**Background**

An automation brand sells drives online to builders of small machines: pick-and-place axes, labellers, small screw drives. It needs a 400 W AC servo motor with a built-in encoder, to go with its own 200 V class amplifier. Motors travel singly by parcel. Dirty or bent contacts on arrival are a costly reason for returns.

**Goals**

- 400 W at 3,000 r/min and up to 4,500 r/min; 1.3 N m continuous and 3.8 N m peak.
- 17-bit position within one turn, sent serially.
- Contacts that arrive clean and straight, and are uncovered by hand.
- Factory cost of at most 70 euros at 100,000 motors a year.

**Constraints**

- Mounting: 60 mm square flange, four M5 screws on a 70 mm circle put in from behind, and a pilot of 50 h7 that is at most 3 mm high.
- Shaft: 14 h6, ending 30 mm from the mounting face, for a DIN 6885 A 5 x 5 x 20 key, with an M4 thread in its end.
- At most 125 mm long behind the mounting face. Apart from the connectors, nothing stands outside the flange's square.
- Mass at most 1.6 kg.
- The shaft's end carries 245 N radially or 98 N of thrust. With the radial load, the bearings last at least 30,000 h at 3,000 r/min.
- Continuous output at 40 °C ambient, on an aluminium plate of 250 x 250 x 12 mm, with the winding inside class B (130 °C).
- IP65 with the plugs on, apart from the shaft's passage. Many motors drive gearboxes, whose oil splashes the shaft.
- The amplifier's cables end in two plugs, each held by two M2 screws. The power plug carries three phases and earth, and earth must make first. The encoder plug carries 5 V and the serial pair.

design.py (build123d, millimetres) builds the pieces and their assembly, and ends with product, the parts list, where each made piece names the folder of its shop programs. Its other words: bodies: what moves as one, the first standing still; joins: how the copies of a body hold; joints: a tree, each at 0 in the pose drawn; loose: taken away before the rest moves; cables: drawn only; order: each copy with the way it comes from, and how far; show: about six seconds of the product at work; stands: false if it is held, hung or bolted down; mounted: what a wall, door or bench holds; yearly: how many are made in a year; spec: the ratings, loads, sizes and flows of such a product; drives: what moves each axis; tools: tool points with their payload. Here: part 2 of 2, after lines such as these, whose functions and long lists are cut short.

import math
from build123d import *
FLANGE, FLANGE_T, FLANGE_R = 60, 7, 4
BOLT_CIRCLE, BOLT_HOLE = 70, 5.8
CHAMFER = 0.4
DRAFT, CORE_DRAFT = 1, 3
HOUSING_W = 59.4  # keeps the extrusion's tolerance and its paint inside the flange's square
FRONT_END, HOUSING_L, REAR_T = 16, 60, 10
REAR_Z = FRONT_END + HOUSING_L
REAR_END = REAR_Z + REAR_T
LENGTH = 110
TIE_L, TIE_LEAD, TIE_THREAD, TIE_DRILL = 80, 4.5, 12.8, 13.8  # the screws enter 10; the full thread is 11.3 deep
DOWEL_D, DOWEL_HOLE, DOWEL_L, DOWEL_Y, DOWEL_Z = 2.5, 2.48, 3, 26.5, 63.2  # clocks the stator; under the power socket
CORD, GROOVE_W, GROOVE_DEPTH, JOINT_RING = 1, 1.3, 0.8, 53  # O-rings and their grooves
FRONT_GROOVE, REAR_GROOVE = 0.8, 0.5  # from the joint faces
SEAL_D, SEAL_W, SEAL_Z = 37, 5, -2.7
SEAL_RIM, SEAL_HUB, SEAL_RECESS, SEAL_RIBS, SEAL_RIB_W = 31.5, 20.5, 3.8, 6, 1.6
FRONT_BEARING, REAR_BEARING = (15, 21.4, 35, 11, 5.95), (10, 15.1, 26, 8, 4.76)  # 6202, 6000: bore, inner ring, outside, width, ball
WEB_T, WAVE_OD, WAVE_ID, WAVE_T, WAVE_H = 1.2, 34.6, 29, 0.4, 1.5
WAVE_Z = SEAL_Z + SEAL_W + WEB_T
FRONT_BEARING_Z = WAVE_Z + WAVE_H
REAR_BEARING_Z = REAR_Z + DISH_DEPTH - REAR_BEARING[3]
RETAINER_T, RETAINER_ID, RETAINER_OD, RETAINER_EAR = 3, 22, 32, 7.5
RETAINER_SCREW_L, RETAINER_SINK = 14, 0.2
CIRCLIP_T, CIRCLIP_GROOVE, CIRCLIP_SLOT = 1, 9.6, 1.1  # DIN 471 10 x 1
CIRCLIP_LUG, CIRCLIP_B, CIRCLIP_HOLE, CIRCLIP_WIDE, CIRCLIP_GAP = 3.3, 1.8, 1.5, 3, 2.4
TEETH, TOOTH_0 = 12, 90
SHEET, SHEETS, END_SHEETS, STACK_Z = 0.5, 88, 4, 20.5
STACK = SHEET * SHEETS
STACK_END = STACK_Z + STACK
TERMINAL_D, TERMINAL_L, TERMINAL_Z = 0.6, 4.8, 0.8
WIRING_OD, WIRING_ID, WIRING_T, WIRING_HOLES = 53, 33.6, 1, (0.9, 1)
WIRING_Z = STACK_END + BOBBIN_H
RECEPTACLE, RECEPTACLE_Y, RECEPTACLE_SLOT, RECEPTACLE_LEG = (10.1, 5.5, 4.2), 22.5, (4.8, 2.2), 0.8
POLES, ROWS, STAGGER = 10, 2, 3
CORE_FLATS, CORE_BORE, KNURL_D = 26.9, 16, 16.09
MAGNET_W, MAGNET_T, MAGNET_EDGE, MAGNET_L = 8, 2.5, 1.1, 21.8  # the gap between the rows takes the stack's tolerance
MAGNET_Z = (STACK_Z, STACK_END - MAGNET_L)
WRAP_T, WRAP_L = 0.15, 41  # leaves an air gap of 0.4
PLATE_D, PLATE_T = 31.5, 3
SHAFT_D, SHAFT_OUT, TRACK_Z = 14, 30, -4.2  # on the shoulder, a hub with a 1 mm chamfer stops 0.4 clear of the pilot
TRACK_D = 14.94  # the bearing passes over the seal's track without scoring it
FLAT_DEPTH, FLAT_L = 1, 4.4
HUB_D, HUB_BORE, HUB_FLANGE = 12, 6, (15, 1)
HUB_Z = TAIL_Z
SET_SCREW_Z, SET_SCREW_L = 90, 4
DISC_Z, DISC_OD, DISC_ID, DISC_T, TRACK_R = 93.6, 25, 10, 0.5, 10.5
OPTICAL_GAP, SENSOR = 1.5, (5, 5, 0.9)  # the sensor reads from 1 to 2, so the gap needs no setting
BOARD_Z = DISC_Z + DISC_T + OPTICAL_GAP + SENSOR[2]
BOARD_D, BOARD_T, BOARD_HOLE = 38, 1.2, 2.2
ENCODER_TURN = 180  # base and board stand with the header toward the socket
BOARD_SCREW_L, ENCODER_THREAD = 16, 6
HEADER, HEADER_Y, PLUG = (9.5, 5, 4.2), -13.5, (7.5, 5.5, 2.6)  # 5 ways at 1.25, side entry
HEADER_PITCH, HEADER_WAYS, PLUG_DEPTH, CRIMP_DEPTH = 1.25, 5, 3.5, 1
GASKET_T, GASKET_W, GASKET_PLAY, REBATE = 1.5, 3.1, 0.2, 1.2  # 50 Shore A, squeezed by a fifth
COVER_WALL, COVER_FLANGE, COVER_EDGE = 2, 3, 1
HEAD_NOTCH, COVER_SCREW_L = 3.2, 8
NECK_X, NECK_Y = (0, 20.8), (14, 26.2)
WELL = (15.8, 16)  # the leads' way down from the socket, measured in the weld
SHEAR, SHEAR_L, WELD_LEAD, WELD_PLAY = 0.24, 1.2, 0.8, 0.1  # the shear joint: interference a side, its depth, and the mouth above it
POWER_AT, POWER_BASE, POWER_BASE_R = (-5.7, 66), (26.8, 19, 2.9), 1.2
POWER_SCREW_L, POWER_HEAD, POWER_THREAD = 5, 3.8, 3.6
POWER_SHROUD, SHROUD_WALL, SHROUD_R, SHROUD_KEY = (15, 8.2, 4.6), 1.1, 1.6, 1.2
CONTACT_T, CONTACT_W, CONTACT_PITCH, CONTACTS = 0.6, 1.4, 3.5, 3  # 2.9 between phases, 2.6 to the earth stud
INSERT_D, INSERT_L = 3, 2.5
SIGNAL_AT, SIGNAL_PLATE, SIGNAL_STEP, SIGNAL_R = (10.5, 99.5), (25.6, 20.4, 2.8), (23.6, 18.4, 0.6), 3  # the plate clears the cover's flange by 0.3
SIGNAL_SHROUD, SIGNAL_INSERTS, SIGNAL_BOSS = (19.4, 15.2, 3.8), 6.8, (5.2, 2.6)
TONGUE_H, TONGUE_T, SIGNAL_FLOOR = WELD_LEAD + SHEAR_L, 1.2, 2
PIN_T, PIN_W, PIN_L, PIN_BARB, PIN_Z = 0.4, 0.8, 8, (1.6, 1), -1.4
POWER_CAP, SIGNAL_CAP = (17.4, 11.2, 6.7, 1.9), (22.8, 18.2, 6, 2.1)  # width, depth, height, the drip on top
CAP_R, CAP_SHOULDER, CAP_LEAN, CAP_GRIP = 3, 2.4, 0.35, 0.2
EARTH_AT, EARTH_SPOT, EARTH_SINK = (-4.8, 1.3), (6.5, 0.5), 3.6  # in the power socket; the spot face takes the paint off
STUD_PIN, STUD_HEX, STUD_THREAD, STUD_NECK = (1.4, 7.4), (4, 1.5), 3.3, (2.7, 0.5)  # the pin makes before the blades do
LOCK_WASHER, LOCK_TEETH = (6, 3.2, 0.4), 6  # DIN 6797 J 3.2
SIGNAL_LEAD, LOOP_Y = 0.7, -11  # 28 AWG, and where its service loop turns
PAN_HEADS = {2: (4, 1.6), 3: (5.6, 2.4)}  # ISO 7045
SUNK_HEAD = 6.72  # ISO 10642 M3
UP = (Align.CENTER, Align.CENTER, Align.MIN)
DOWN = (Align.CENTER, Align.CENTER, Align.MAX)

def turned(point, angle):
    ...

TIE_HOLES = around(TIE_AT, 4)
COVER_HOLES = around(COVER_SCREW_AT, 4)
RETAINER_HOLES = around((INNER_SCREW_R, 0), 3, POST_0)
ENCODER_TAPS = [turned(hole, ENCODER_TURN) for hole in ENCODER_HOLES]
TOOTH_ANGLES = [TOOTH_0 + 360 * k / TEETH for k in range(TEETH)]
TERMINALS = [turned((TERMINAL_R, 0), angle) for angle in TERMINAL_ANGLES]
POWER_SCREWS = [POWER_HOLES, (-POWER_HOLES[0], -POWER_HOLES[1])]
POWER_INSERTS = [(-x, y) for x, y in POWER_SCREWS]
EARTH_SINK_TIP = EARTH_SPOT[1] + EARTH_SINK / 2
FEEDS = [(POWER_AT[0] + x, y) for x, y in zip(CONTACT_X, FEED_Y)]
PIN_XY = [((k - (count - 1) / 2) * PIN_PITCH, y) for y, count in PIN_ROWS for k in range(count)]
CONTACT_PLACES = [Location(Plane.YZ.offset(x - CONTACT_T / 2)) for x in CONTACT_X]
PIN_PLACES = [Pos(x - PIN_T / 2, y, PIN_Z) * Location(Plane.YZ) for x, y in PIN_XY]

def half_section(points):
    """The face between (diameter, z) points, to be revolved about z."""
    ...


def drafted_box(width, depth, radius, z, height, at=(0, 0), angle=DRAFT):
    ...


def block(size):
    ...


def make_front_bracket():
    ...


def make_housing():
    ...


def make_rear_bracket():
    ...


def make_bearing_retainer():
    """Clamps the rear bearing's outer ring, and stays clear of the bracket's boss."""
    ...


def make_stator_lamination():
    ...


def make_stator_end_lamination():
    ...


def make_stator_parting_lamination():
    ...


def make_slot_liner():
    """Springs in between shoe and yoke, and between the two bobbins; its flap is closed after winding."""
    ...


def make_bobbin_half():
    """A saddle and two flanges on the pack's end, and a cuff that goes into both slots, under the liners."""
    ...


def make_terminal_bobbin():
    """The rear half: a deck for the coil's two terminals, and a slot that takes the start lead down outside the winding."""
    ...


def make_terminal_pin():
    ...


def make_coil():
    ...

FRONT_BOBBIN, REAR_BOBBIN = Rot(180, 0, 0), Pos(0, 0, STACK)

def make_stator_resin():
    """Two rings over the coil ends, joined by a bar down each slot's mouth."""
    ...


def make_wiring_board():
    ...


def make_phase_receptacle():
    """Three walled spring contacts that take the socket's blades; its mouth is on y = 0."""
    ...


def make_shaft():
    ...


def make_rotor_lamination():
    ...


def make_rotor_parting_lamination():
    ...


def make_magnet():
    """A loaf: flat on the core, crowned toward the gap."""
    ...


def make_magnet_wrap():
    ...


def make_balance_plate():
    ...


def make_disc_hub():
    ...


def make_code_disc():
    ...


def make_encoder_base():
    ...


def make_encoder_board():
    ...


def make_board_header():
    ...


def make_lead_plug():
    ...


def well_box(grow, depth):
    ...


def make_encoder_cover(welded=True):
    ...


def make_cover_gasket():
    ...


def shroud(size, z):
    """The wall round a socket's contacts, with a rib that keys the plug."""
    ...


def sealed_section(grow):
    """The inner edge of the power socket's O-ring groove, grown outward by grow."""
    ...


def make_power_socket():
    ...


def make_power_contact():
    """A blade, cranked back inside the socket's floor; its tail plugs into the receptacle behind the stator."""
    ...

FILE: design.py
def stud_outline(head, shank):
    """(diameter, z) from the thread's tip to the pin's; the head bears on z = 0."""
    c, (pin, top) = 0.3, STUD_PIN
    return [(0, -STUD_THREAD), (shank - 2 * c, -STUD_THREAD), (shank, c - STUD_THREAD), (shank, -STUD_NECK[1]), (STUD_NECK[0], -STUD_NECK[1]),
            (STUD_NECK[0], 0), (head, 0), (head, STUD_HEX[1]), (pin, STUD_HEX[1]), (pin, top - c), (pin - 2 * c, top), (0, top)]


def make_earth_stud():
    """The socket's earth contact itself, screwed into the housing."""
    with BuildPart() as stud:
        revolve(half_section(stud_outline(STUD_HEX[0] - 1, 3)), Axis.Z)
        with BuildSketch():
            RegularPolygon(STUD_HEX[0] / 2, 6, major_radius=False)
        extrude(amount=STUD_HEX[1])
    return stud.part


SIGNAL_TOP = SIGNAL_PLATE[2] + SIGNAL_STEP[2]


def encoder_socket_body(welded=True):
    plate = drafted_box(*SIGNAL_PLATE[:2], SIGNAL_R, 0, SIGNAL_PLATE[2])
    step = drafted_box(*SIGNAL_STEP[:2], SIGNAL_R, SIGNAL_PLATE[2], SIGNAL_STEP[2])
    tongue = well_box(SHEAR / 2, WELD_LEAD) + well_box(0, TONGUE_H) if welded else well_box(SHEAR / 2, TONGUE_H)
    wall = shroud(SIGNAL_SHROUD, SIGNAL_TOP)
    room = drafted_box(WELL[0] - 2 * TONGUE_T, WELL[1] - 2 * TONGUE_T, 1, -TONGUE_H, TONGUE_H + SIGNAL_TOP - SIGNAL_FLOOR)
    with BuildPart() as socket:
        add(plate)
        fillet(socket.edges().group_by(Axis.Z)[-1], 0.9)
        add(step + tongue)
        add(room, mode=Mode.SUBTRACT)
        add(wall)
        with Locations((-SIGNAL_INSERTS, 0, SIGNAL_TOP), (SIGNAL_INSERTS, 0, SIGNAL_TOP)):
            Cylinder(SIGNAL_BOSS[0] / 2, SIGNAL_BOSS[1], align=UP)
            with Locations((0, 0, SIGNAL_BOSS[1])):
                Cylinder(INSERT_D / 2, INSERT_L + 1, align=DOWN, mode=Mode.SUBTRACT)
    return socket.part


def make_encoder_socket():
    body, pin = encoder_socket_body(), make_signal_pin()
    with BuildPart() as socket:
        add(body)
        add([pin.moved(place) for place in PIN_PLACES], mode=Mode.SUBTRACT)
    return socket.part


def make_signal_pin():
    with BuildPart() as pin:
        with BuildSketch() as flat:
            Rectangle(PIN_W, PIN_L, align=(Align.CENTER, Align.MIN))
            chamfer(flat.vertices().group_by(Axis.Y)[-1], PIN_W / 4)
            with Locations((0, SIGNAL_TOP - SIGNAL_FLOOR / 2 - PIN_Z)):
                Rectangle(*PIN_BARB)
        extrude(amount=PIN_T)
    return pin.part


def cap_outside(size):
    width, depth, height, drip = size
    lean = CAP_LEAN
    with BuildPart() as cap:
        for inset, z in ((0, 0), (lean, height - CAP_SHOULDER)):
            with BuildSketch(Plane.XY.offset(z)):
                RectangleRounded(width - 2 * inset, depth - 2 * inset, CAP_R)
        loft()
        for angle in (0, 20, 40, 60, 78):
            inset = lean + CAP_SHOULDER * (1 - math.cos(math.radians(angle)))
            top = (width - 2 * inset, depth - 2 * inset, CAP_R - (inset - lean) / 3)
            rim = height - CAP_SHOULDER * (1 - math.sin(math.radians(angle)))
            with BuildSketch(Plane.XY.offset(rim)):
                RectangleRounded(*top)
        loft()
        for share, rise in ((1, 0), (0.8, 0.14), (0.6, 0.36), (0.42, 0.68), (0.25, 0.91), (0.08, 1)):
            across = top[1] * share
            with BuildSketch(Plane.XY.offset(rim + drip * rise)):
                RectangleRounded(top[0] * share, across, min(top[2] + (top[1] - across) / 3, 0.48 * across))
        loft()
    return cap.part


def cap_room(size):
    return drafted_box(size[0] - 2 * CAP_GRIP, size[1] - 2 * CAP_GRIP, SHROUD_R, 0, size[2] + 0.2, angle=DRAFT / 2)[0]


def soft_cap(size, over):
    outside, room = cap_outside(size), cap_room(over)
    with BuildPart() as cap:
        add(outside)
        add(room, mode=Mode.SUBTRACT)
        with Locations((0, 0, over[2])):
            Cone(over[1] / 2 - 0.5, 1, size[3] + 0.5, align=UP, mode=Mode.SUBTRACT)
        chamfer(cap.faces().sort_by(Axis.Z)[0].inner_wires()[0].edges(), CAP_GRIP + 0.3)
    return cap.part


def make_power_cap():
    return soft_cap(POWER_CAP, POWER_SHROUD)


def make_encoder_cap():
    return soft_cap(SIGNAL_CAP, SIGNAL_SHROUD)


# ---------------------------------------------------------------- standard parts


def make_oil_seal():
    """Oil side on z = 0: the sprung lip stands in the open, ribbed hollow, with its steep flank toward the shaft's end."""
    d, w, edge = TRACK_D, SEAL_W, 1.8
    case = [(SEAL_HUB, SEAL_RECESS), (SEAL_RIM - 1, SEAL_RECESS), (SEAL_RIM, 0), (SEAL_D - 1, 0), (SEAL_D, 0.5), (SEAL_D, w - 0.7), (SEAL_D - 1, w)]
    lip = [(d + 2, w), (d, edge), (d + 1.8, 1), (SEAL_HUB - 0.6, 1), (SEAL_HUB, 1.3), (SEAL_HUB, edge), (d + 3.4, edge), (d + 3.4, 3)]
    with BuildPart() as seal:
        revolve(half_section(case + lip), Axis.Z)
        with Locations((0, 0, edge + 0.4)):
            Torus(d / 2 + 2, 0.5)  # garter spring
        with BuildSketch(Plane.XY.offset(SEAL_RECESS)):
            with PolarLocations((SEAL_RIM + SEAL_HUB) / 4, SEAL_RIBS):
                Rectangle((SEAL_RIM - SEAL_HUB) / 2, SEAL_RIB_W)
        extrude(amount=-0.4)
    return seal.part


def bearing_ring(size, outer):
    """The outer piece includes the seals and the balls, drawn as one ring that runs in the inner piece's groove"""
    bore, race, outside, width, ball = size
    with BuildPart() as part:
        Cylinder((outside if outer else race) / 2, width, align=UP)
        Hole((race + 0.2 if outer else bore) / 2)
        chamfer(part.edges().filter_by(GeomType.CIRCLE).group_by(SortBy.RADIUS)[-1 if outer else 0], CHAMFER)
        with Locations((0, 0, width / 2)):
            Torus((bore + outside) / 4, ball / 2 + (0 if outer else 0.01), mode=Mode.ADD if outer else Mode.SUBTRACT)
    return part.part


def make_wave_washer():
    wave = (WAVE_H - WAVE_T) / 2
    rims = [Edge.make_spline([(*turned((d / 2, 0), a), wave + wave * math.cos(math.radians(3 * a))) for a in range(0, 360, 10)], periodic=True)
            for d in (WAVE_ID, WAVE_OD)]
    with BuildPart() as washer:
        extrude(Face.make_surface_from_curves(*rims), amount=WAVE_T, dir=(0, 0, 1))
    return washer.part


def make_circlip():
    inner, across = CIRCLIP_GROOVE / 2, (CIRCLIP_GAP + CIRCLIP_WIDE) / 2
    down = math.sqrt((inner + CIRCLIP_LUG - CIRCLIP_HOLE) ** 2 - across**2)
    with BuildPart() as clip:
        with BuildSketch() as flat:
            with Locations((0, 0.2 * CIRCLIP_B)):
                Circle(inner + 0.8 * CIRCLIP_B)
            with Locations((-across, -0.6 * inner), (across, -0.6 * inner)):
                Rectangle(CIRCLIP_WIDE, inner + CIRCLIP_LUG, align=(Align.CENTER, Align.MAX))
            Circle(inner + CIRCLIP_LUG, mode=Mode.INTERSECT)
            Circle(inner, mode=Mode.SUBTRACT)
            Rectangle(CIRCLIP_GAP, inner + 2 * CIRCLIP_LUG, align=(Align.CENTER, Align.MAX), mode=Mode.SUBTRACT)
            fillet(flat.vertices(), 0.15 * CIRCLIP_B)
            with Locations((-across, -down), (across, -down)):
                Circle(CIRCLIP_HOLE / 2, mode=Mode.SUBTRACT)
        extrude(amount=CIRCLIP_T)
    return clip.part


def make_joint_o_ring():
    with BuildPart() as o_ring:
        Torus((JOINT_RING + CORD + 0.2) / 2, CORD / 2)  # as stretched into its groove
    return o_ring.part


def make_socket_o_ring():
    paths = sealed_section(GROOVE_W / 2).edges()
    with BuildPart() as o_ring:
        for path in paths:
            with BuildSketch(Plane(path @ 0, x_dir=(0, 0, 1), z_dir=path % 0)):
                Circle(CORD / 2)
            sweep(path=path)
    return o_ring.part


def dowel(d, length):
    with BuildPart() as pin:
        Cylinder(d / 2, length, align=UP)
        chamfer(pin.edges().filter_by(GeomType.CIRCLE), 0.2)
    return pin.part


def make_earth_washer():
    """Toothed inside, under the stud's hexagon; its twisted teeth are drawn flat"""
    outside, inside, thickness = LOCK_WASHER
    with BuildPart() as washer:
        with BuildSketch():
            Circle(outside / 2)
            Circle(inside / 2, mode=Mode.SUBTRACT)
            with PolarLocations(inside / 2, LOCK_TEETH):
                Rectangle((outside - inside) / 2, 2 * thickness, mode=Mode.SUBTRACT)
        extrude(amount=thickness)
    return washer.part


def screw(d, length, sunk=0, socket=0):
    """Pan head with a cross recess; sunk gives a countersunk head's diameter, socket a hexagon's width."""
    head, top = (sunk, 0) if sunk else PAN_HEADS[d]
    with BuildPart() as part:
        if sunk:
            Cone(d / 2, head / 2, (head - d) / 2, align=DOWN)
        else:
            Cylinder(head / 2, top, align=UP)
            fillet(part.edges().sort_by(Axis.Z)[-1], top / 2)
        Cylinder(d / 2, length, align=DOWN)
        chamfer(part.edges().sort_by(Axis.Z)[0], d / 10)
        with BuildSketch(Plane.XY.offset(top)):
            if socket:
                RegularPolygon(socket / 2, 6, major_radius=False)
            else:
                Rectangle(0.9 * d, d / 4)
                Rectangle(d / 4, 0.9 * d)
        extrude(amount=-0.42 * d, mode=Mode.SUBTRACT)
    return part.part


def make_set_screw():
    with BuildPart() as part:
        Cylinder(3 / 2, SET_SCREW_L, align=DOWN)
        chamfer(part.edges().sort_by(Axis.Z)[0], CHAMFER)
        with BuildSketch():
            RegularPolygon(1.5 / 2, 6, major_radius=False)
        extrude(amount=-1.2, mode=Mode.SUBTRACT)
    return part.part


def make_plug_insert():
    with BuildPart() as insert:
        Cylinder(INSERT_D / 2, INSERT_L, align=DOWN)
        Hole(2 / 2)
    return insert.part


# ---------------------------------------------------------------- assembly

MOTOR = Location(Plane((0, 0, FLANGE / 2), x_dir=(-1, 0, 0), z_dir=(0, 1, 0)))  # lying on its side, sockets up
POWER = MOTOR * Location((POWER_AT[0], HOUSING_W / 2, POWER_AT[1]), (-90, 0, 0))
SIGNAL = MOTOR * Location((SIGNAL_AT[0], NECK_Y[1], SIGNAL_AT[1]), (-90, 0, 0))
ENCODER = MOTOR * Rot(0, 0, ENCODER_TURN)
BOARD_TOP = BOARD_Z + BOARD_T
PLUG_Y, PLUG_Z = HEADER_Y - HEADER[1] / 2 + PLUG_DEPTH, BOARD_TOP + HEADER[2] / 2
STUD_Z = LOCK_WASHER[2] - EARTH_SPOT[1]
END_LEVELS = [*range(END_SHEETS), *range(SHEETS - END_SHEETS, SHEETS - 1)]
PACK_SHEETS = SHEETS // ROWS - 1  # in a rotor pack, under its parting sheet
ROTOR_PACKS = [MOTOR * Pos(0, 0, STACK_Z), MOTOR * Location((0, 0, STACK_END), (180, 0, -STAGGER))]
INSERT_PLACES = [POWER * Pos(x, y, POWER_BASE[2]) for x, y in POWER_INSERTS]
INSERT_PLACES += [SIGNAL * Pos(side * SIGNAL_INSERTS, 0, SIGNAL_TOP + SIGNAL_BOSS[1]) for side in (-1, 1)]


def at(z, xy=(0, 0), turn=0):
    return MOTOR * Location((*xy, z), (0, 0, turn))


if __name__ == "__main__":
    stator_sheet, rotor_sheet, magnet = make_stator_lamination(), make_rotor_lamination(), make_magnet()
    end_sheet, stator_parting, rotor_parting = make_stator_end_lamination(), make_stator_parting_lamination(), make_rotor_parting_lamination()
    liner, terminal_bobbin, terminal = make_slot_liner(), make_terminal_bobbin(), make_terminal_pin()
    bobbin, coil, plate = make_bobbin_half(), make_coil(), make_balance_plate()
    contact, pin, insert, o_ring = make_power_contact(), make_signal_pin(), make_plug_insert(), make_joint_o_ring()
    tie_screw, cover_screw, board_screw = screw(3, TIE_L), screw(3, COVER_SCREW_L), screw(2, BOARD_SCREW_L)
    retainer_screw, socket_screw = screw(3, RETAINER_SCREW_L, SUNK_HEAD, 2), screw(2, POWER_SCREW_L, POWER_HEAD)
    assembly = Compound(children=[
        at(0) * make_front_bracket(),  # Front bracket-1
        at(FRONT_END) * make_housing(),  # Housing-1
        at(DOWEL_Z, (0, DOWEL_Y)) * Rot(-90, 0, 0) * dowel(DOWEL_D, DOWEL_L),  # Stator dowel-1
        at(REAR_Z) * make_rear_bracket(),  # Rear bracket-1
        at(FRONT_END + FRONT_GROOVE + GROOVE_W / 2) * o_ring,  # Joint O-ring-1
        at(REAR_Z - REAR_GROOVE - GROOVE_W / 2) * o_ring,  # Joint O-ring-2
        *[at(REAR_END, xy) * tie_screw for xy in TIE_HOLES],  # Tie screw
        at(SEAL_Z) * make_oil_seal(),  # Oil seal-1
        at(WAVE_Z) * make_wave_washer(),  # Wave washer-1
        at(FRONT_BEARING_Z) * bearing_ring(FRONT_BEARING, outer=True),  # Front bearing outer-1
        at(FRONT_BEARING_Z) * bearing_ring(FRONT_BEARING, outer=False),  # Front bearing inner-1
        at(REAR_BEARING_Z) * bearing_ring(REAR_BEARING, outer=True),  # Rear bearing outer-1
        at(REAR_BEARING_Z) * bearing_ring(REAR_BEARING, outer=False),  # Rear bearing inner-1
        at(REAR_BEARING_Z + REAR_BEARING[3]) * make_circlip(),  # Circlip-1
        at(REAR_BEARING_Z - RETAINER_T) * make_bearing_retainer(),  # Bearing retainer-1
        *[at(REAR_END - RETAINER_SINK, xy) * retainer_screw for xy in RETAINER_HOLES],  # Retainer screw
        *[at(STACK_Z + k * SHEET, turn=a) * stator_sheet for a in TOOTH_ANGLES for k in range(END_SHEETS, SHEETS - END_SHEETS)],  # Stator lamination
        *[at(STACK_Z + k * SHEET, turn=a) * end_sheet for a in TOOTH_ANGLES for k in END_LEVELS],  # Stator end lamination
        *[at(STACK_END - SHEET, turn=a) * stator_parting for a in TOOTH_ANGLES],  # Stator parting lamination
        *[at(STACK_Z + STACK / 2, turn=a) * Rot(flip, 0, 0) * liner for a in TOOTH_ANGLES for flip in (0, 180)],  # Slot liner
        *[at(STACK_Z, turn=a) * FRONT_BOBBIN * bobbin for a in TOOTH_ANGLES],  # Bobbin half
        *[at(STACK_Z, turn=a) * REAR_BOBBIN * terminal_bobbin for a in TOOTH_ANGLES],  # Terminal bobbin
        *[at(STACK_END + TERMINAL_Z, turned(xy, a)) * terminal for a in TOOTH_ANGLES for xy in TERMINALS],  # Terminal pin
        *[at(STACK_Z + STACK / 2, turn=a) * coil for a in TOOTH_ANGLES],  # Coil
        at(STACK_Z, turn=TOOTH_0) * make_stator_resin(),  # Stator resin-1
        at(WIRING_Z) * make_wiring_board(),  # Wiring board-1
        at(WIRING_Z + WIRING_T, (FEEDS[1][0], RECEPTACLE_Y)) * make_phase_receptacle(),  # Phase receptacle-1
        at(0) * make_shaft(),  # Shaft-1
        *[at(z) * plate for z in (STACK_Z - PLATE_T, STACK_END)],  # Balance plate
        *[pack * Pos(0, 0, k * SHEET) * rotor_sheet for pack in ROTOR_PACKS for k in range(PACK_SHEETS)],  # Rotor lamination
        *[pack * Pos(0, 0, PACK_SHEETS * SHEET) * rotor_parting for pack in ROTOR_PACKS],  # Rotor parting lamination
        *[at(MAGNET_Z[row], turn=STAGGER * row + 360 * k / POLES) * Pos(CORE_FLATS / 2, 0) * magnet for row in range(ROWS) for k in range(POLES)],  # Magnet
        at(STACK_Z + (STACK - WRAP_L) / 2) * make_magnet_wrap(),  # Magnet wrap-1
        at(HUB_Z) * make_disc_hub(),  # Disc hub-1
        at(SET_SCREW_Z, (0, HUB_BORE / 2 - FLAT_DEPTH + SET_SCREW_L)) * Rot(-90, 0, 0) * make_set_screw(),  # Set screw-1
        at(DISC_Z) * make_code_disc(),  # Code disc-1
        ENCODER * Pos(0, 0, REAR_END) * make_encoder_base(),  # Encoder base-1
        ENCODER * Pos(0, 0, BOARD_Z) * make_encoder_board(),  # Encoder board-1
        ENCODER * Pos(TRACK_R, 0, BOARD_Z - SENSOR[2]) * block(SENSOR),  # Sensor array-1
        ENCODER * Pos(0, HEADER_Y, BOARD_TOP) * make_board_header(),  # Board header-1
        ENCODER * Pos(0, PLUG_Y, PLUG_Z) * make_lead_plug(),  # Lead plug-1
        *[at(BOARD_TOP, xy) * board_screw for xy in ENCODER_TAPS],  # Encoder screw
        at(REAR_END + REBATE - GASKET_T) * make_cover_gasket(),  # Cover gasket-1
        at(REAR_END) * make_encoder_cover(),  # Encoder cover-1
        *[at(REAR_END + COVER_FLANGE, xy) * cover_screw for xy in COVER_HOLES],  # Cover screw
        SIGNAL * make_encoder_socket(),  # Encoder socket-1
        *[SIGNAL * place * pin for place in PIN_PLACES],  # Signal pin
        SIGNAL * Pos(0, 0, SIGNAL_TOP) * make_encoder_cap(),  # Encoder cap-1
        POWER * make_power_socket(),  # Power socket-1
        *[POWER * place * contact for place in CONTACT_PLACES],  # Power contact
        POWER * Pos(0, 0, GROOVE_DEPTH / 2) * make_socket_o_ring(),  # Socket O-ring-1
        *[POWER * Pos(x, y, POWER_BASE[2]) * socket_screw for x, y in POWER_SCREWS],  # Socket screw
        POWER * Pos(0, 0, POWER_BASE[2]) * make_power_cap(),  # Power cap-1
        *[place * insert for place in INSERT_PLACES],  # Plug insert
        POWER * Pos(*EARTH_AT, -EARTH_SPOT[1]) * make_earth_washer(),  # Earth washer-1
        POWER * Pos(*EARTH_AT, STUD_Z) * make_earth_stud(),  # Earth stud-1
    ])


# ---------------------------------------------------------------- leads


def world(x, y, z):
    return [-x, z, y + FLANGE / 2]


def lead(d, colour, points):
    """A wire on the frame through (point, direction) pairs in the motor's own frame."""
    return {"d": d, "finish": f"{colour} plastic", "through": [["frame", world(*p), [-v[0], v[2], v[1]]] for p, v in points]}


def signal_lead(way, colour):
    """From a pin's tail down the cover's well, round a service loop behind the board, and back into the plug."""
    x, z = SIGNAL_AT[0] + PIN_XY[way][0], SIGNAL_AT[1] - PIN_XY[way][1]
    lane, mouth = turned(((way - (HEADER_WAYS - 1) / 2) * HEADER_PITCH, PLUG_Y - PLUG[1]), ENCODER_TURN)
    high, down, up = LENGTH - 2 * COVER_WALL, (0, -1, 0), (0, 1, 0)
    loop, bend = (x - lane) / 2, (high - PLUG_Z) / 2
    return lead(SIGNAL_LEAD, colour, [((x, NECK_Y[1] + PIN_Z, z), down), ((x, NECK_Y[0], high), down), ((x, LOOP_Y, high), down),
                                      ((x - loop, LOOP_Y - loop, high), (-1, 0, 0)), ((lane, LOOP_Y, high), up), ((lane, mouth, high), up),
                                      ((lane, mouth + bend, high - bend), (0, 0, -1)), ((lane, mouth - CRIMP_DEPTH, PLUG_Z), down)])


# ---------------------------------------------------------------- product

FRONT, REAR, TOP = [0, -1, 0], [0, 1, 0], [0, 0, 1]


def copies(name, count, first=1):
    return [f"{name}-{k}" for k in range(first, first + count)]


def put(names, way=None, travel=20, **more):
    names = [names] if isinstance(names, str) else names
    return {"put": names, **({"from": way, "travel": travel} if way else {}), **more}


def group(name, *steps):
    return {"group": name, "steps": list(steps)}


def radial(angle):
    x, y = turned((1, 0), angle)
    return [-x, 0, y]


def earth_hole(depth):
    return [POWER_AT[0] + EARTH_AT[0], HOUSING_W / 2 - depth, POWER_AT[1] - EARTH_AT[1] - FRONT_END]


def made(name, material, finish, **more):
    return {name: {"folder": name.lower().replace(" ", "_"), "material": material, "finish": finish, **more}}


def bought(name, what, material=None, finish=None, grams=None, **more):
    given = {"material": material, "finish": finish, "grams": grams}
    return {name: {"bought": what, **{key: value for key, value in given.items() if value}, **more}}


def segment_sheets(k):
    """One tooth's pack, from front to rear."""
    full = SHEETS - 2 * END_SHEETS
    ends = copies("Stator end lamination", len(END_LEVELS), 1 + k * len(END_LEVELS))
    return [*ends[:END_SHEETS], *copies("Stator lamination", full, 1 + k * full), *ends[END_SHEETS:], f"Stator parting lamination-{k + 1}"]


# The packs leave the stamping die counted, stacked and interlocked; here their sheets are listed one by one
SEGMENTS = [segment_sheets(k) for k in range(TEETH)]
CORES = [[*copies("Rotor lamination", PACK_SHEETS, 1 + k * PACK_SHEETS), f"Rotor parting lamination-{k + 1}"] for k in range(ROWS)]
LINERS, TERMINAL_PINS = ([copies(name, 2, 1 + 2 * k) for k in range(TEETH)] for name in ("Slot liner", "Terminal pin"))
ROTOR_SHEETS, MAGNETS, COILS = sum(CORES, []), copies("Magnet", POLES * ROWS), copies("Coil", TEETH)


def tooth_steps(k):
    return group(f"tooth {k + 1}",
                 *[put(sheet, REAR, 5) for sheet in SEGMENTS[k]],
                 put(f"Bobbin half-{k + 1}", FRONT, 8),
                 put(f"@terminal bobbin {k + 1}", REAR, 8),
                 *[put(name, radial(TOOTH_ANGLES[k] + 90 * (-1) ** side), 8) for side, name in enumerate(LINERS[k])],
                 put(COILS[k], in_place="wound"))


def tooth_joins(k):
    sheets, middle, bobbin = SEGMENTS[k], SHEETS // 2, f"Terminal bobbin-{k + 1}"
    return [[sheets[middle], SEGMENTS[k - 1][middle], "weld"],  # a pulsed laser seam on the outside, 0.4 deep, which joins every sheet
            [sheets[middle], "Housing-1", "glue"],  # shrunk on over retaining compound, gripping the whole ring
            *[["Stator resin-1", name, "glue"] for name in (COILS[k], f"Bobbin half-{k + 1}", bobbin)],
            *[[COILS[k], name, "glue"] for name in LINERS[k]],  # by the resin
            *[[bobbin, pin, "overmould"] for pin in TERMINAL_PINS[k]],
            *[[pin, name, "solder"] for pin in TERMINAL_PINS[k] for name in (COILS[k], "Wiring board-1")]]


product = {
    "name": "AC servo motor, 400 W, 60 mm flange",
    "yearly": 100000,
    "pieces": {
        **made("Front bracket", "aluminium A380", "aluminium"),
        **made("Housing", "aluminium 6063-T6", "black paint", inside="aluminium",
               threads=[{"male": False, "d": 3, "pitch": 0.5, "from": earth_hole(EARTH_SINK_TIP - 3 / 2), "to": earth_hole(STUD_THREAD + 1)}]),
        **made("Rear bracket", "aluminium A380", "black paint"),
        **made("Bearing retainer", "structural steel S355", "zinc steel"),
        **made("Stator lamination", "electrical steel M400-50A", "steel"),
        **made("Stator end lamination", "electrical steel M400-50A", "steel"),
        **made("Stator parting lamination", "electrical steel M400-50A", "steel"),
        **made("Slot liner", "PET", "white plastic"),
        **made("Bobbin half", "PBT-GF30 V0", "white plastic"),
        **made("Terminal bobbin", "PBT-GF30 V0", "white plastic"),
        **made("Coil", "copper", "copper", flexible=True),  # enamelled, and pliant only until it is potted
        **made("Wiring board", "FR4", "green plastic"),
        **made("Shaft", "steel C45", "bright steel"),
        **made("Rotor lamination", "electrical steel M400-50A", "steel"),
        **made("Rotor parting lamination", "electrical steel M400-50A", "steel"),
        **made("Balance plate", "brass C260", "brass"),
        **made("Disc hub", "aluminium 6061-T6", "aluminium"),

        **made("Encoder base", "PPS-GF40", "#e6d8bf plastic"),
        **made("Encoder board", "FR4", "green plastic"),
        **made("Cover gasket", "rubber NBR", "black rubber"),
        **made("Encoder cover", "PBT-GF30 V0", "black plastic"),
        **made("Encoder socket", "PBT-GF30 V0", "black plastic"),
        **made("Signal pin", "brass C260", "gold"),
        **made("Encoder cap", "TPE", "glossy black plastic"),
        **made("Power socket", "PBT-GF30 V0", "black plastic"),
        **made("Power contact", "brass C260", "gold"),
        **made("Earth stud", "brass C260", "gold",
               threads=[{"male": True, "d": 3, "pitch": 0.5, "from": [0, 0, -STUD_NECK[1]], "to": [0, 0, -STUD_THREAD]}]),
        **made("Power cap", "TPE", "glossy black plastic"),
        **bought("Oil seal", f"rotary shaft seal 15 x {SEAL_D} x {SEAL_W}, type A, FKM", "rubber FKM", "black rubber", 7),
        **bought("Wave washer", "wave spring washer for a 35 mm bearing, 34.6 x 29 x 0.4, free height 2.8, 50 N at 1.5", "spring steel", "bright steel", 0.88, flexible=True),
        # Both bearings are sealed and of C3 clearance. With 245 N at the shaft's end the front one lasts 42,000 h.
        **bought("Front bearing outer", "BEARING 6202"),
        **bought("Front bearing inner", "BEARING 6202"),
        **bought("Rear bearing outer", "BEARING 6000"),
        **bought("Rear bearing inner", "BEARING 6000"),
        **bought("Circlip", "shaft circlip DIN 471 10 x 1, groove 9.6 x 1.1", "spring steel", "blackened steel", 0.43, flexible=True),
        **bought("Joint O-ring", f"ORING {JOINT_RING}x{CORD}"),
        **bought("Socket O-ring", "O-ring 16 x 1, NBR", "rubber NBR", "black rubber", 0.05),
        **bought("Magnet", f"loaf magnet NdFeB N45SH {MAGNET_L} x {MAGNET_W} x {MAGNET_T}, nickel plated", "neodymium", "nickel", 2.7),
        **bought("Magnet wrap", "resin-coated glass banding tape 0.15", "glass fabric", "#d9d2b4 plastic", 1.2),
        # The resin also fills the rest of each slot and soaks between the turns
        **bought("Stator resin", "filled epoxy potting resin, class F", "epoxy resin", "#3a3430 plastic", 20),
        **bought("Terminal pin", f"bobbin terminal pin {TERMINAL_D} x {TERMINAL_L}, pointed, with a knurled foot", "phosphor bronze", "tinned", 0.012),
        **bought("Phase receptacle", f"side-entry board receptacle for {CONTACT_T} blades, 3 ways at {CONTACT_PITCH}, 250 V 9 A", "PPS-GF40", "white plastic", 0.5),
        **bought("Stator dowel", f"ISO2338 {DOWEL_D}x{DOWEL_L}"),
        **bought("Code disc", "reflective glass code disc 25 x 10 x 0.5, 512 lines and a code track of 512 cells in which each run of nine occurs once", "glass", "chrome", 0.5),
        **bought("Sensor array", "reflective absolute encoder sensor with its own emitter, for the code disc's two tracks, sine, cosine and serial code outputs, 3.3 V 30 mA, 5 x 5, rated to 115 C", "epoxy", "black plastic", 0.06),
        **bought("Board header", "keyed wire-to-board connector, 5 ways at 1.25, 1 A, rated to 105 C", "PA6", "white plastic", 0.2),
        **bought("Lead plug", "keyed wire-to-board connector, 5 ways at 1.25, 1 A, rated to 105 C", "PA6", "white plastic", 0.1),
        **bought("Earth washer", "internally toothed lock washer DIN 6797 J 3.2", "spring steel", "zinc steel", 0.06),
        # All screws are set with thread locker; the tie screws are drawn to 0.5 N m, the retainer's to 0.3.
        **bought("Tie screw", f"long pan head screw M3 x {TIE_L}, class 8.8, cross recess, thread 25 long", "steel", "zinc steel", 4.7,
                 threads=[{"male": True, "d": 3, "pitch": 0.5, "from": [0, 0, 25 - TIE_L], "to": [0, 0, -TIE_L]}]),
        **bought("Cover screw", f"ISO7045 M3x{COVER_SCREW_L}"),
        **bought("Encoder screw", f"ISO7045 M2x{BOARD_SCREW_L}"),
        **bought("Retainer screw", f"ISO10642 M3x{RETAINER_SCREW_L}"),
        **bought("Set screw", f"ISO4026 M3x{SET_SCREW_L}"),
        # The front screw's hole breaks through onto the stator's back; the sealant closes it.
        **bought("Socket screw", f"countersunk screw ISO 7046 M2 x {POWER_SCREW_L}, with thread sealant", "steel", "nickel", 0.15,
                 threads=[{"male": True, "d": 2, "pitch": 0.4, "from": [0, 0, -1], "to": [0, 0, -POWER_SCREW_L]}]),
        **bought("Plug insert", f"INSERT M2x{INSERT_L}"),
    },
    "bodies": {
        "frame": ["Front bracket-1"],
        "rotor": ["Shaft-1", *ROTOR_SHEETS, *MAGNETS, "Magnet wrap-1", *copies("Balance plate", 2), "Front bearing inner-1",
                  "Rear bearing inner-1", "Circlip-1", "Disc hub-1", "Set screw-1", "Code disc-1"],
        "power cap": ["Power cap-1"],
        "encoder cap": ["Encoder cap-1"],
    },
    "joins": [
        *[[a, b, "crimp"] for pack in SEGMENTS + CORES for a, b in zip(pack, pack[1:])],  # the interlocks
        *[join for k in range(TEETH) for join in tooth_joins(k)],
        ["Phase receptacle-1", "Wiring board-1", "solder"],
        ["Stator dowel-1", "Housing-1", "press"],
        *[[name, "Shaft-1", "press"] for name in [*ROTOR_SHEETS, *copies("Balance plate", 2), "Front bearing inner-1", "Rear bearing inner-1"]],
        *[[name, f"Balance plate-{k // POLES + 1}", "glue"] for k, name in enumerate(MAGNETS)],  # bonded chiefly along the core's flats
        *[["Magnet wrap-1", name, "glue"] for name in MAGNETS],
        ["Oil seal-1", "Front bracket-1", "press"],
        ["Code disc-1", "Disc hub-1", "glue"],
        ["Cover gasket-1", "Encoder cover-1", "glue"],  # self-adhesive
        *[[name, "Encoder board-1", "solder"] for name in ("Sensor array-1", "Board header-1")],
        ["Encoder socket-1", "Encoder cover-1", "weld"],  # ultrasonic; drawn as welded, moulded with the interference SHEAR
        *[["Encoder socket-1", name, "overmould"] for name in copies("Signal pin", len(PIN_XY))],
        *[["Power socket-1", name, "overmould"] for name in copies("Power contact", CONTACTS)],
        *[[name, "Power socket-1", "press"] for name in copies("Plug insert", 2)],  # knurled and set in hot
        *[[name, "Encoder socket-1", "press"] for name in copies("Plug insert", 2, 3)],  # knurled and set in hot
    ],
    "joints": [
        {"name": "shaft", "type": "hinge", "on": "frame", "moves": "rotor", "at": world(0, 0, 0), "axis": FRONT},
        # The caps only stick on their shrouds, and are pulled off for the amplifier's plugs.
        *[{"name": cap, "type": "slide", "on": "frame", "moves": cap, "at": list(socket.position), "axis": TOP, "range": [0, 12], "loose": True}
          for cap, socket in (("power cap", POWER), ("encoder cap", SIGNAL))],
    ],
    # 184 turns a phase give 1.3 N m at 2.7 A and 3.8 N m at 8.1 A with warm magnets, and a back-EMF of 131 V at 4,500 r/min.
    # On a 250 x 250 x 12 aluminium plate, 70 W of loss at 1.15 K/W bring the winding from 40 to 121 C: class B.
    "drives": [{"joint": "shaft", "by": [SEGMENTS[0][SHEETS // 4], "Magnet-3"], "rated": 1.3, "peak": 3.8, "speed": 4500 * 6, "brake": False}],
    "tools": [{"on": "Shaft-1", "at": world(0, 0, -SHAFT_OUT), "payload_kg": 25}],  # the shaft's radial rating of 245 N
    # Power rail: three phases from the amplifier, 200 V class, 2.7 A rated and 8.1 A peak, by the power socket's
    #   blades (0.6 mm2), which plug into the wiring board's 9 A receptacle; from there to four coils a phase and the star point.
    # Earth: the socket's fourth contact is a stud of its own in the housing, on a toothed washer and bare metal.
    # Encoder rail: 5 V, 0.1 A from the amplifier, by the encoder socket's pins and 28 AWG leads (5 V, ground, the
    #   RS-485 pair, shield) to the keyed plug on the encoder board, which feeds the sensor and its emitter.
    # There is no brake, fan or thermistor. Fuses, overload protection and the emergency stop are the amplifier's.
    "cables": [
        *[signal_lead(k, colour) for k, colour in enumerate(("red", "black", "blue", "white", "grey"))],
    ],
    "order": [
        *[group(f"terminal bobbin {k + 1}", put(TERMINAL_PINS[k]), put(f"Terminal bobbin-{k + 1}", FRONT, 8)) for k in range(TEETH)],  # moulded round them
        *[tooth_steps(k) for k in range(TEETH)],
        *[group(f"core {k + 1}", *[put(sheet, way, 5) for sheet in CORES[k]]) for k, way in enumerate((REAR, FRONT))],
        group("wiring", put("Wiring board-1"), put("Phase receptacle-1", REAR, 10)),
        group("stator",
              *[put(f"@tooth {k + 1}", REAR, 60) for k in range(TEETH)],
              put("@wiring", REAR),  # onto the pointed terminal pins; soldered and tested before potting
              put("Stator resin-1", in_place="poured")),
        group("rotor",
              put("Shaft-1"),
              *[put(name, REAR, 80) for name in ("Balance plate-1", "@core 1", "@core 2", "Balance plate-2")],  # the packs on the ram's index pins
              *[put(name, radial(STAGGER * (k // POLES) + 360 * k / POLES), 10) for k, name in enumerate(MAGNETS)],
              put("Magnet wrap-1", in_place="wound"),
              put("Bearing retainer-1", REAR, 25),
              put(["Rear bearing inner-1", "Rear bearing outer-1"], REAR, 25),
              put("Circlip-1", REAR),
              put("Rear bracket-1", REAR, 25),
              put(copies("Retainer screw", 3), REAR, 25),
              put("Joint O-ring-2", FRONT, 110)),
        group("power socket",
              put(copies("Power contact", CONTACTS)),
              put("Power socket-1", TOP),  # moulded round them
              put(copies("Plug insert", 2), TOP, 10)),
        group("reader",
              put("Encoder board-1"),
              put("Sensor array-1", FRONT, 10),
              put(["Board header-1", "Lead plug-1"], REAR, 10)),  # one bought unit; the plug goes in with the cover
        group("encoder socket",
              put(copies("Signal pin", len(PIN_XY))),
              put("Encoder socket-1", TOP),  # moulded round them
              put(copies("Plug insert", 2, 3), TOP, 10)),
        group("cover", put("Encoder cover-1"), put("@encoder socket", TOP), put("Cover gasket-1", FRONT, 10)),
        group("front", put("Front bracket-1"), put("Joint O-ring-1", REAR, 10), put("Wave washer-1", REAR)),
        group("housing",
              put("Housing-1"),
              put("Stator dowel-1", TOP, 10),
              put("@stator", REAR, 65)),  # into the hot housing, along the dowel and onto the shoulder
        put("@rotor"),  # upright, with the shaft's bare tail standing in the press's anvil
        put("@housing", FRONT, 115),  # lowered on guides, which keep the magnets off the bore
        put(["Front bearing inner-1", "Front bearing outer-1"], FRONT, 50),  # by its inner ring; the force goes down the shaft alone
        put("@front", FRONT, 55),
        put(copies("Tie screw", 4), REAR, 85),  # with the housing held square to the flange
        put("Earth washer-1", TOP, 10),
        put("Earth stud-1", TOP, 10),
        put("Socket O-ring-1", TOP),
        put("@power socket", TOP),  # the window guides its sleeve, and its blades plug into the receptacle
        put(copies("Socket screw", 2), TOP),
        put("Oil seal-1", FRONT, 40),
        put("Encoder base-1", REAR),
        put("Disc hub-1", REAR),  # onto the shaft's shoulder
        put("Set screw-1", TOP, 40),
        # The disc goes on wet UV adhesive. Under a camera its track is centred on the turning shaft within 0.003;
        # with the rotor locked by direct current from U to V and W, the zero of its code is turned to the sensor's place. Then it is cured.
        put("Code disc-1", REAR),
        put("@reader", REAR),  # onto the base's two pegs
        put(copies("Encoder screw", 3), REAR, 25),  # then the phase offset that is left and an error table are stored in the controller
        put("@cover", REAR, 60),  # the leads' loop lets the plug go in with the cover this far off
        put(copies("Cover screw", 4), REAR, 35),
        put(["Power cap-1", "Encoder cap-1"], TOP),
    ],
    "show": [
        {"move": {"shaft": 90}, "seconds": 0.8},
        {"move": {"shaft": -90}, "seconds": 1},
        {"move": {"shaft": 1080}, "seconds": 2.5, "steady": True},
        {"move": {"shaft": 0}, "seconds": 2},
    ],
    "stands": False,
    "mounted": ["Front bracket-1"],
    "spec": {
        "grams": 1400, "volts": 200, "watts": 400, "ip": 65,  # 400 W at the shaft; IP65 with the plugs on, apart from the shaft's passage
        "size": [FLANGE, LENGTH + SHAFT_OUT, None],
        "mates": [["Front bracket-1", f"PCD {BOLT_CIRCLE}"]],
        "loads": [{"on": "Shaft-1", "newtons": 245, "way": [0, 0, -1], "at": world(0, 0, -SHAFT_OUT)},
                  {"on": "Shaft-1", "newtons": 98, "way": REAR, "at": world(0, 0, -SHAFT_OUT)},
                  {"joint": "shaft", "newton_metres": 3.8}],
    },
}
